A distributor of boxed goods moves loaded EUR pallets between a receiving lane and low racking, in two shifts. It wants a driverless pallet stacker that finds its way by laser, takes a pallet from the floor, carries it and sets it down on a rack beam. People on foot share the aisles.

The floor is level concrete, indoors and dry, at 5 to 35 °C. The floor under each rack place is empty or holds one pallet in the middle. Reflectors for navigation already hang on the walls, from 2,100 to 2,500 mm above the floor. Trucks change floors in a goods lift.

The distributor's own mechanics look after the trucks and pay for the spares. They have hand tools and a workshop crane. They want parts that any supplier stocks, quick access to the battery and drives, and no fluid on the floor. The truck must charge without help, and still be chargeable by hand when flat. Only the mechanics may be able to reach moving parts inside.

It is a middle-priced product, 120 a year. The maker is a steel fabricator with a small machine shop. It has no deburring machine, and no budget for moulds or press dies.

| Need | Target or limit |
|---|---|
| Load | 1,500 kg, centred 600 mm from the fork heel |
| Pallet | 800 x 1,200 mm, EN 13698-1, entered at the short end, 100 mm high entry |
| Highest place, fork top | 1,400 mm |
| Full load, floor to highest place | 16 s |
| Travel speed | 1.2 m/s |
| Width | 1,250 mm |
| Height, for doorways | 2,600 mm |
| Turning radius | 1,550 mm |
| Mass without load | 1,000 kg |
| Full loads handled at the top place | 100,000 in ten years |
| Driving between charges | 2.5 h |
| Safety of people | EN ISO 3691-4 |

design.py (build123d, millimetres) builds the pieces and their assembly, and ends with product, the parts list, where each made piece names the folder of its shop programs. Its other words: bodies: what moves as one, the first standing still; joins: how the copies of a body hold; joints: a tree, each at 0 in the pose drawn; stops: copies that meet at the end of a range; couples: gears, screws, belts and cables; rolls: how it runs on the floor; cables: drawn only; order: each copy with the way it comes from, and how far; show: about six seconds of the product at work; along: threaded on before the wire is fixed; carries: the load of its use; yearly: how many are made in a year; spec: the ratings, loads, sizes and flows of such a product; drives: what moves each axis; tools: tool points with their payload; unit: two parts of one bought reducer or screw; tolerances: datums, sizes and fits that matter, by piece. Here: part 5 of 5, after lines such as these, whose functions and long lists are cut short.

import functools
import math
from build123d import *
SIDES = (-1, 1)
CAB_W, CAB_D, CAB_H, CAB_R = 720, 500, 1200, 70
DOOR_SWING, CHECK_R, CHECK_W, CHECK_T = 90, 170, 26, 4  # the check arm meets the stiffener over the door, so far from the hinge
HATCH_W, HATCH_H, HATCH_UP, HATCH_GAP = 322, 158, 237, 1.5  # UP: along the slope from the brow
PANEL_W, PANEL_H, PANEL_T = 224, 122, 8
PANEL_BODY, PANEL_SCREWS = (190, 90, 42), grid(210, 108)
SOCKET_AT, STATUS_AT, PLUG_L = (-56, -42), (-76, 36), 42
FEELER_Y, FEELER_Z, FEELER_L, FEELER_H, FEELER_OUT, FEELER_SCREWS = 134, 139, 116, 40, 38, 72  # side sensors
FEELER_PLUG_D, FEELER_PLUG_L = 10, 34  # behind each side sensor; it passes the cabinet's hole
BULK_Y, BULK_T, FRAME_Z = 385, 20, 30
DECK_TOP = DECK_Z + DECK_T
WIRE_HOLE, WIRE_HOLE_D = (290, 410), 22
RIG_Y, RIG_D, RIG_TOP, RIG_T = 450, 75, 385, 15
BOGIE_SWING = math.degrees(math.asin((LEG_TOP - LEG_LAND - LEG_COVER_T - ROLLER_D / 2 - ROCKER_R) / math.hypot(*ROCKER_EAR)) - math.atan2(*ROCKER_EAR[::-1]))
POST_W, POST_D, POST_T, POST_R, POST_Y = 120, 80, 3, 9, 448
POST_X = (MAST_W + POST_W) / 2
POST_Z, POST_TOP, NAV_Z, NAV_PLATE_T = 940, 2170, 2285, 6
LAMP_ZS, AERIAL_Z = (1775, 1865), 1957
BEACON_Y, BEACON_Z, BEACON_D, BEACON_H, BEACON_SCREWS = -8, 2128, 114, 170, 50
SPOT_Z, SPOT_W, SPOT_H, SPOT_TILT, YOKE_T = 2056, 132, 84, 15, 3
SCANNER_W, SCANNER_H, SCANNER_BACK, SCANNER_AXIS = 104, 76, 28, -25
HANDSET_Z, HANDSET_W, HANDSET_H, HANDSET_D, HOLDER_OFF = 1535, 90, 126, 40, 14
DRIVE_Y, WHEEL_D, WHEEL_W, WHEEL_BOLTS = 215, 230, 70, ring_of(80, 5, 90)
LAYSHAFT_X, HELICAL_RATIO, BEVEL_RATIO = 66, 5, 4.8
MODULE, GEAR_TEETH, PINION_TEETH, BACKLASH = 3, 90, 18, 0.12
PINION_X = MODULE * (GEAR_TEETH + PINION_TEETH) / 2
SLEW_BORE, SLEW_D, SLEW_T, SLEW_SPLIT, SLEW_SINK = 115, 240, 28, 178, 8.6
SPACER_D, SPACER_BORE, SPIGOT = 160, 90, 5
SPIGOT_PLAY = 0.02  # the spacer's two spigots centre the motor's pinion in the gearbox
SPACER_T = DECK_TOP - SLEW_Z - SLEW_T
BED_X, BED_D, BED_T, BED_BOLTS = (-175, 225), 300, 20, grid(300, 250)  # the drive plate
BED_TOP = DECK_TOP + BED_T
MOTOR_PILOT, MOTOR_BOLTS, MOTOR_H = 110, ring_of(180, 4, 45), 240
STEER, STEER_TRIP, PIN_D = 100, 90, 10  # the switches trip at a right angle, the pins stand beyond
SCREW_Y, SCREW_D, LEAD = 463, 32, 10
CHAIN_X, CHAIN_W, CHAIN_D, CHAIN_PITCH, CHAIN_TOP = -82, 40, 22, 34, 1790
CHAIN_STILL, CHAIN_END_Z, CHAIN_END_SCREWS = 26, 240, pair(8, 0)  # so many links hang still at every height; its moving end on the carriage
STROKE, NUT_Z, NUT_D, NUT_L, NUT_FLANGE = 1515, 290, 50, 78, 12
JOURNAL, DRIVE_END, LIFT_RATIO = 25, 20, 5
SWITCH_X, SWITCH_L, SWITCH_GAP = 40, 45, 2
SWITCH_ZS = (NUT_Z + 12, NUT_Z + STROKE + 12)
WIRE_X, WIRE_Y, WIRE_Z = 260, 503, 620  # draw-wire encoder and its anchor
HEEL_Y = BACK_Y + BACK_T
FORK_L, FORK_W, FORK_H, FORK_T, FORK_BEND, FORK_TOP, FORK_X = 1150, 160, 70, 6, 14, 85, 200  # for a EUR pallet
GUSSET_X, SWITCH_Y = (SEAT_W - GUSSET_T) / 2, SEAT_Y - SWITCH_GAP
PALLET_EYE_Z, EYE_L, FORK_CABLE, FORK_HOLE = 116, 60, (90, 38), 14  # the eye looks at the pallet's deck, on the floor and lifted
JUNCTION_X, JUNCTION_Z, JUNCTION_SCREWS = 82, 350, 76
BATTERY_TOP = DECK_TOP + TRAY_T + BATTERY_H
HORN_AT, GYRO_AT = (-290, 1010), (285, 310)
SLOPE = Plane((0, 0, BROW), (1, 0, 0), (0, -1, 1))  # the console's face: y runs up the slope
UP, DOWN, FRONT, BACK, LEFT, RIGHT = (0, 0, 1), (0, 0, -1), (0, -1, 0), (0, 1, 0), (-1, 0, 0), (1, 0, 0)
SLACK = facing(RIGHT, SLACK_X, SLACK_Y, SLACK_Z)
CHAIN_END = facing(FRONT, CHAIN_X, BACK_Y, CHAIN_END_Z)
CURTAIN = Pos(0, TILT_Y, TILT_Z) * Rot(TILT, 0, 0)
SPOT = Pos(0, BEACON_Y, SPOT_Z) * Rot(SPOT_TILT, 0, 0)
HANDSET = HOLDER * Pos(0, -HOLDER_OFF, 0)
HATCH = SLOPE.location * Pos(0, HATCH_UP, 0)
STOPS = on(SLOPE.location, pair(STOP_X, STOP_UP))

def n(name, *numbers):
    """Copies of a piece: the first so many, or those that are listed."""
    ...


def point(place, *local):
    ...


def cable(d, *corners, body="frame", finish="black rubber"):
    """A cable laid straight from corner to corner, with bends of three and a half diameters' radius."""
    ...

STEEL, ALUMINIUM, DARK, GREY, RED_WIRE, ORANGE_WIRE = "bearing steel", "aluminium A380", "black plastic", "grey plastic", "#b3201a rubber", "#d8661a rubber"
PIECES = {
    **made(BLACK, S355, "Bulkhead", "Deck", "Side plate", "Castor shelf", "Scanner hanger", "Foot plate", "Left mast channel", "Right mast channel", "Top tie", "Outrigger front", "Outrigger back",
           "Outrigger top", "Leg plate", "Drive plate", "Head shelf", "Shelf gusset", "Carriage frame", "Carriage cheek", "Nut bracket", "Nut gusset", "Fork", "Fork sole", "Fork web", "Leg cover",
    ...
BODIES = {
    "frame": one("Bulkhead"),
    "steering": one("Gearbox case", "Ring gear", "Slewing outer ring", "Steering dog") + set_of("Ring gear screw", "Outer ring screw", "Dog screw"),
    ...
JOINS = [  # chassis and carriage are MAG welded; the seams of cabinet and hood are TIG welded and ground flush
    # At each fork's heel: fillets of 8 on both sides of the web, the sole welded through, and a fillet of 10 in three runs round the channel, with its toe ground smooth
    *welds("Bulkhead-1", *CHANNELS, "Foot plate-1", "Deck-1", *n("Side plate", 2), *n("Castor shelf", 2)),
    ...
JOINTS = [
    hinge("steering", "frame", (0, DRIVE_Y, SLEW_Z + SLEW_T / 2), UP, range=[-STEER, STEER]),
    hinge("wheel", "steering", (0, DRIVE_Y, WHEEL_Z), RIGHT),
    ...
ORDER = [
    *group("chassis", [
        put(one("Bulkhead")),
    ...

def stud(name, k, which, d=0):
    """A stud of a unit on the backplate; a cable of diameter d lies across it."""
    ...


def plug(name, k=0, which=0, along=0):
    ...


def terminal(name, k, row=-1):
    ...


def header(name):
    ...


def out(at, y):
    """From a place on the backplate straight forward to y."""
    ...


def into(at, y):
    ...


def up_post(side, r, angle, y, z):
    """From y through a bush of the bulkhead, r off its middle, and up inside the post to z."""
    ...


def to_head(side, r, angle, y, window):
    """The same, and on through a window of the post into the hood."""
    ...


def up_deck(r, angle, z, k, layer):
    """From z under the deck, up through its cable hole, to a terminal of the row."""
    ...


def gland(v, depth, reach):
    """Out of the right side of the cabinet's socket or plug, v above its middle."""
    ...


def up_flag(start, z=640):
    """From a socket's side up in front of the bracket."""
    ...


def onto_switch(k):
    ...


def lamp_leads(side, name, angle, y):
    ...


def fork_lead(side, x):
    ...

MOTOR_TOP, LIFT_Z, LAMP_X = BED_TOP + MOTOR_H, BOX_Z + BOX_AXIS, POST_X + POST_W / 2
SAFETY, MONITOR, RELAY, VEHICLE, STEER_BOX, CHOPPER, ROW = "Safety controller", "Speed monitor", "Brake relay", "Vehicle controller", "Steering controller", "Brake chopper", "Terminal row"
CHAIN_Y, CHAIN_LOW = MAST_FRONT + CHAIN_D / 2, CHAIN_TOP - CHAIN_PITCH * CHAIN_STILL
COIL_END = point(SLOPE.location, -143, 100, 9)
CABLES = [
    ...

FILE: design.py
    cable(6, *out(plug("Inverter", 1, 0, 26), 282), *to_head(1, 14.5, 160, 282, 0), (140, 262, LIFT_Z - 45), (85, 136, LIFT_Z), (40, 136, LIFT_Z)),
    cable(8, *out(plug(STEER_BOX, 0, 0, -28), DRIVE_Y), (252, DRIVE_Y, BED_TOP + 231), (PINION_X + 54, DRIVE_Y, BED_TOP + 231)),
    cable(5, *out(terminal(MONITOR, 3), 254), (PINION_X, DRIVE_Y - 16, 720), (PINION_X, DRIVE_Y - 16, BED_TOP + 271)),
    cable(5, *out(terminal(MONITOR, 2), 262), (80, 228, 900), (190, 226, 800), *into(plug(STEER_BOX, 0, 0, -16), 256)),
    cable(4, *out(plug(STEER_BOX, 0, 0, 28), 300), (308, 300, 500), (250, 323, 408), *onto_switch(1)),
    cable(4, *out(plug(STEER_BOX, 0, 0, 18), 280), (232, 240, 440), (215, 176, 382), (110, 150, 382), (70, 107, 408), *onto_switch(0)),
    # control rail and bus
    cable(4, stud("Charge fuse", 0, "in", 4), stud("Control fuse", 0, "in", 4), finish=RED_WIRE),
    cable(4, stud("Control fuse", 0, "out", 4), (-137, 338, 795), (-137, 345, 1036), (-125, 345, 1057), (200, 345, 1057), *into(terminal(ROW, 4), 330), finish=RED_WIRE),
    cable(3, stud("Control fuse", 0, "out", 3), (-138, 325, 795), (-138, 290, 980), *into(plug("Inverter", 0, 0, -30), 290), finish=RED_WIRE),
    cable(4, stud("Busbar", 0, "control", 4), (314, 338, 795), (334, 340, 850), (334, 330, 1040), *into(terminal(ROW, 12), 330)),
    cable(4, *out(terminal(ROW, 2, 1), 284), *into(terminal("Converter", 4, 1), 284)),
    cable(6, *out(terminal("Converter", 4), 278), *into(terminal(ROW, 0), 278)),
    cable(8, *out(terminal(ROW, 2), 252), (150, 252, 1104), (10, 252, 1104), *into(terminal(SAFETY, 8), 252)),
    cable(8, *out(terminal(ROW, 3, 1), 262), (-60, 262, 1128), *into(plug(VEHICLE, 0, 1, 28), 262)),
    cable(4, *out(terminal(ROW, 1, 1), 294), *into(terminal("Radio", 3, 1), 294)),
    cable(5, *out(terminal(ROW, 9), 330), *into(header("Supply"), 330)),
    cable(6, *out(plug(VEHICLE, 0, 1, 16), 288), (-130, 288, 1046), (200, 288, 1046), *into(header("Control"), 288)),
    cable(5, *out(plug(VEHICLE, 0, 2, 12), 273), *into(terminal("Radio", 0, 1), 273)),
    cable(4, *out(plug(VEHICLE, 0, 2, 26), 282), *into(terminal(SAFETY, 0, 1), 282)),
    cable(6, *out(plug(VEHICLE, 0, 1, 4), 280), *into(plug("Inverter", 0, 0, -16), 280)),
    cable(6, *out(plug("Inverter", 0, 0, 29), 280), *into(plug("Inverter", 1, 0, -28), 280)),
    cable(6, *out(plug("Inverter", 1, 0, 10), 214), *into(plug(STEER_BOX, 0, 0, -4), 240)),
    cable(5, (-217, 155, BATTERY_TOP + 26), (-217, 155, 900), *into(plug(VEHICLE, 0, 1, -24), 290)),
    cable(4, *out(terminal("Radio", 2), 290), *up_post(1, 14.5, 40, 325, AERIAL_Z - 60), (LAMP_X - 28, POST_Y, AERIAL_Z - 25), (LAMP_X - 28, POST_Y, AERIAL_Z), (LAMP_X - 8, POST_Y, AERIAL_Z)),
    # the cabinet's own leads, which end at its plug, and their way on from the socket
    cable(7, point(HATCH, 0, 0, -PANEL_BODY[2]), point(HATCH, 0, 0, -PANEL_BODY[2] - 30), point(HATCH, 90, -130, -40), (200, 110, 900), (280, 85, 780), *gland(8, 75, 280)[::-1]),
    cable(5, point(STOPS[0], 0, -14, -46), point(STOPS[0], 0, -14, -76), point(SLOPE.location, -250, 110, -20), point(SLOPE.location, 200, 110, -20), (256, 60, 900), (256, 85, 700), *gland(36, 75, 256)[::-1]),
    cable(5, point(STOPS[1], 0, -14, -46), point(STOPS[1], 0, -14, -70), (268, 70, 900), (268, 85, 700), *gland(22, 75, 268)[::-1]),
    cable(7, *up_flag(gland(8, 22, 280), 800), (240, 160, 900), (-150, 240, 990), *into(plug(VEHICLE, 0, 1, -10), 260)),
    cable(7, *up_flag(gland(-10, 22, 296), 800), (270, 170, 920), (0, 245, 1000), *into(terminal(SAFETY, 6), 262)),
    # stop circuit
    *[cable(4, *out(terminal(SAFETY, 4 + k), 250 - 6 * k), (20 + 8 * k, 250 - 6 * k, 860), *into(plug("Contactor", k), 285)) for k in (0, 1)],
    cable(4, *out(terminal(SAFETY, 7, 1), 282), *into(terminal(MONITOR, 0, 1), 282)),
    cable(4, *out(terminal(MONITOR, 3, 1), 282), *into(terminal(RELAY, 1, 1), 282)),
    cable(5, *out(terminal(RELAY, 0), 266), *into(plug("Inverter", 0, 0, 0), 266)),
    cable(5, *out(terminal(RELAY, 2), 278), *into(plug("Inverter", 1, 0, -10), 278)),
    cable(4, *out(terminal(RELAY, 3, 1), 282), (290, 282, 1157), (326, 262, 1080), (326, 262, 720), *into(plug(STEER_BOX, 0, 0, 8), 262)),
    cable(6, *out(terminal(SAFETY, 2), 270), *to_head(-1, 11, 30, 300, 0), (-130, 326, 2000), (-2.5, 323, 2000), (-2.5, 322, 1930), point(CURTAIN, 0, SCANNER_BACK + 30, 24), point(CURTAIN, 0, SCANNER_BACK, 24)),
    cable(4, *out(terminal(SAFETY, 1), 280), *to_head(-1, 11, 100, 320, 0), (-130, 310, 2000), (3, 320, 2000), (3, 322, 1940), (SWITCH_X, 354, 1900), (SWITCH_X, 354, SWITCH_ZS[1]), (SWITCH_X, SWITCH_Y - SWITCH_L, SWITCH_ZS[1])),
    cable(6, (-182, 66, 170), (-182, 62, 312), (235, 62, 312), *up_deck(17, 165, 312, 5, 290)),
    cable(4, (FEELER_PLUG_L - CAB_W / 2, FEELER_Y, FEELER_Z), (-306, FEELER_Y, FEELER_Z), (-306, 52, 300), (240, 52, 300), *up_deck(17, 120, 300, 6, 300)),
    cable(4, (CAB_W / 2 - FEELER_PLUG_L, FEELER_Y, FEELER_Z), (306, FEELER_Y, FEELER_Z), *up_deck(17, 15, 290, 8, 300)),
    cable(4, (SWITCH_X, SWITCH_Y - SWITCH_L, SWITCH_ZS[0]), (SWITCH_X, 354, SWITCH_ZS[0]), (296, 368, SWITCH_ZS[0]), *up_deck(17, 65, SWITCH_ZS[0], 7, 300)),
    # sensors
    cable(6, *out(plug(VEHICLE, 0, 0, 24), 290), *up_post(-1, 11, 170, 290, 2200), (-POST_X, POST_Y, 2250), (-POST_X, POST_Y, NAV_Z)),
    cable(4, (*GYRO_AT, DECK_TOP + 28), (*GYRO_AT, 420), (340, 280, 480), (340, 280, 1000), *into(terminal(ROW, 10), 310)),
    cable(5, (WIRE_X + 18, 437.5, 420), (WIRE_HOLE[0], 415, WIRE_HOLE[1]), (WIRE_HOLE[0], 355, WIRE_HOLE[1]), (348, 300, 480), (348, 300, 1000), *into(terminal(ROW, 11), 320)),
    {"d": 1, "finish": "stainless steel", "through": [["frame", [WIRE_X, WIRE_Y, RIG_TOP + 92], list(UP)], ["lift", [WIRE_X, WIRE_Y, WIRE_Z], list(UP)]]},
    # carriage: down the energy chain, whose loop hangs between its still links and its moving end, to the junction box and the sensors
    cable(7, *out(terminal(SAFETY, 0), 262), *to_head(-1, 6, 260, 280, 1), (-150, 345, 2070), (CHAIN_X, 360, 2030), (CHAIN_X, CHAIN_Y, 2030), (CHAIN_X, CHAIN_Y, CHAIN_LOW)),
    {"d": CHAIN_D, "finish": DARK, "through": [["frame", [CHAIN_X, CHAIN_Y, CHAIN_LOW], list(DOWN)], ["lift", point(CHAIN_END, 0, -CHAIN_PITCH, CHAIN_D / 2), list(UP)]]},
    cable(7, *[point(CHAIN_END, u, v, CHAIN_D / 2) for u, v in ((0, -CHAIN_PITCH), (0, JUNCTION_Z - CHAIN_END_Z), (JUNCTION_X - 20 - CHAIN_X, JUNCTION_Z - CHAIN_END_Z))], body="lift"),
    fork_lead(-1, JUNCTION_X - 8),
    fork_lead(1, JUNCTION_X + 15),
    cable(4, (0, HEEL_Y - 1 - EYE_L, PALLET_EYE_Z), (0, 496, PALLET_EYE_Z), (32, 496, PALLET_EYE_Z), (JUNCTION_X - 15, 527, 130), (JUNCTION_X - 15, 527, JUNCTION_Z - 30), body="lift"),
    cable(4, point(SLACK, 0, 0, SWITCH_L), point(SLACK, 0, 0, SWITCH_L + 17), (JUNCTION_X + 16, 506, JUNCTION_Z - 40), (JUNCTION_X + 16, 506, JUNCTION_Z - 30), body="lift"),
    # signals
    cable(4, *out(header("Horn"), 262), *into((HORN_AT[0], BULK_Y - 36, HORN_AT[1] - 62), 262)),
    cable(4, *out(header("Charge contactor"), 225), (215, 225, 800), *into(plug("Contactor", 2), 280)),
    *lamp_leads(-1, "Left lamps", 320, 270),
    *lamp_leads(1, "Right lamps", 75, 300),
    cable(5, *out(header("Beacon"), 335), *to_head(1, 14.5, 0, 335, 0), (130, 250, 1992), (23, 110, 1992), (23, 38, 1992), (0, 34, 2085), (0, 24, 2105), (0, 24, BEACON_Z)),
    cable(5, *out(header("Spotlight"), 344), *to_head(1, 14.5, 110, 344, 0), (124, 256, 1992), (17, 114, 1992), (17, 8, 1992), point(SPOT, 17, -2, -SPOT_H / 2)),
    # handset: its coiled cord, and the cord's straight tail
    cable(12, point(HANDSET, 0, -22, -HANDSET_H / 2 - 22), (-POST_X, 372, 1420), (-215, 300, 1262), (-188, 235, 1160), (-152, 128, 1041), COIL_END),
    cable(4, COIL_END, *[point(SLOPE.location, *at) for at in ((-141, 82, 9), (-132, 82, 40), (-100, HATCH_UP + SOCKET_AT[1], 85))], point(HATCH, *SOCKET_AT, 85), point(HATCH, *SOCKET_AT, PANEL_T + 3 + PLUG_L)),
]

product = {
    "name": "Driverless laser-guided straddle stacker",
    "yearly": 120,
    "pieces": PIECES,
    "bodies": BODIES,
    "joins": JOINS,
    "joints": JOINTS,
    "stops": [
        {"joint": "steering", "at": STEER, "between": ["Steering dog-1", "Steering stop pin-1"]},
        {"joint": "steering", "at": -STEER, "between": ["Steering dog-1", "Steering stop pin-2"]},
        {"joint": "lift", "at": 0, "between": ["Carriage cheek-1", "Buffer-1"]},
        {"joint": "lift", "at": STROKE, "between": ["Nut bracket-1", "Shelf gusset-1"]},
        *[{"joint": f"bogie {k}", "at": s * BOGIE_SWING, "between": [f"Bogie rocker-{k}", f"Leg cover-{k}"]} for k in (1, 2) for s in SIDES],
        {"joint": "door", "at": 0, "between": ["Door-1", "Door seal-1"]},
        {"joint": "door", "at": DOOR_SWING, "between": ["Door check-1", "Door stiffener-2"]},
    ],
    "couples": [
        {"follows": "pinion", "drive": "steering", "ratio": -GEAR_TEETH / PINION_TEETH, "between": ["Pinion-1", "Ring gear-1"]},
        {"follows": "layshaft", "drive": "wheel", "ratio": BEVEL_RATIO, "between": ["Gearbox layshaft-1", "Gearbox output-1"], "unit": True},
        {"follows": "traction rotor", "drive": "layshaft", "ratio": -HELICAL_RATIO, "between": ["Gearbox input-1", "Gearbox layshaft-1"], "unit": True},
        {"follows": "screw", "drive": "lift", "ratio": -360 / LEAD, "between": ["Ball screw-1", "Ball nut-1"], "unit": True},
        {"follows": "lift rotor", "drive": "screw", "ratio": LIFT_RATIO, "between": ["Lift gearbox input-1", "Lift gearbox output-1"], "unit": True},
    ],
    "drives": [
        {"joint": "wheel", "by": ["Traction motor-1", "Traction rotor-1"], "rated": 108, "peak": 320, "speed": 700, "brake": True, "with": "steering"},  # 4.8 N m x 24 x 0.94
        {"joint": "steering", "by": ["Steering reducer-1", "Steering shaft-1"], "rated": 190, "peak": 380, "speed": 72},  # 40 N m x 5 x 0.96
        {"joint": "lift", "by": ["Lift motor-1", "Lift rotor-1"], "rated": 18800, "peak": 37000, "speed": 100, "brake": True},  # 7 N m x 5 x 0.95 on a lead of 10, at 0.9
    ],
    "tools": [{"on": "Fork-1", "at": [0, HEEL_Y + 600, FORK_TOP], "payload_kg": 1500}],
    "rolls": {"along": [0, 1, 0], "wheels": [["wheel", "Wheel tyre-1"], *[[f"load roller {k}", f"Load roller-{k}"] for k in range(1, 5)], *[[f"castor wheel {k}", f"Castor wheel-{k}"] for k in (1, 2)]]},
    "carries": [{"on": n("Fork", 2), "newtons": 14700}],
    "cables": CABLES,
    "tolerances": {
        "Drive plate": {"features": [{"at": [0, 0, BED_T / 2], "size": "H7", "position": 0.02}]},
        "Spacer ring": {"features": [{"at": [(d - SPIGOT_PLAY) / 2, 0, z], "size": "h6", "position": 0.02} for d, z in ((SLEW_BORE, -SPIGOT / 2), (MOTOR_PILOT, SPACER_T + SPIGOT / 2))]},
        "together": [["Head shelf", "Top tie"]],  # dowelled with the shelf's gussets pressed against the tie, and kept as a pair
    },
    "order": ORDER,
    "show": [
        {"move": {"steering": 70}, "seconds": 0.8},
        {"move": {"steering": -40}, "seconds": 0.8},
        {"move": {"steering": 0}, "seconds": 0.5},
        {"move": {"roll": 900}, "seconds": 1.5},
        {"light": True, "seconds": 0.3},
        {"move": {"lift": 150}, "seconds": 0.6},
        {"move": {"roll": 0}, "seconds": 1.5},
        {"move": {"lift": STROKE - 15}, "seconds": 2},
        {"move": {"lift": 0}, "seconds": 1.5},
    ],
    "spec": {"grams": 800000, "volts": 24, "watts": 4200},
}
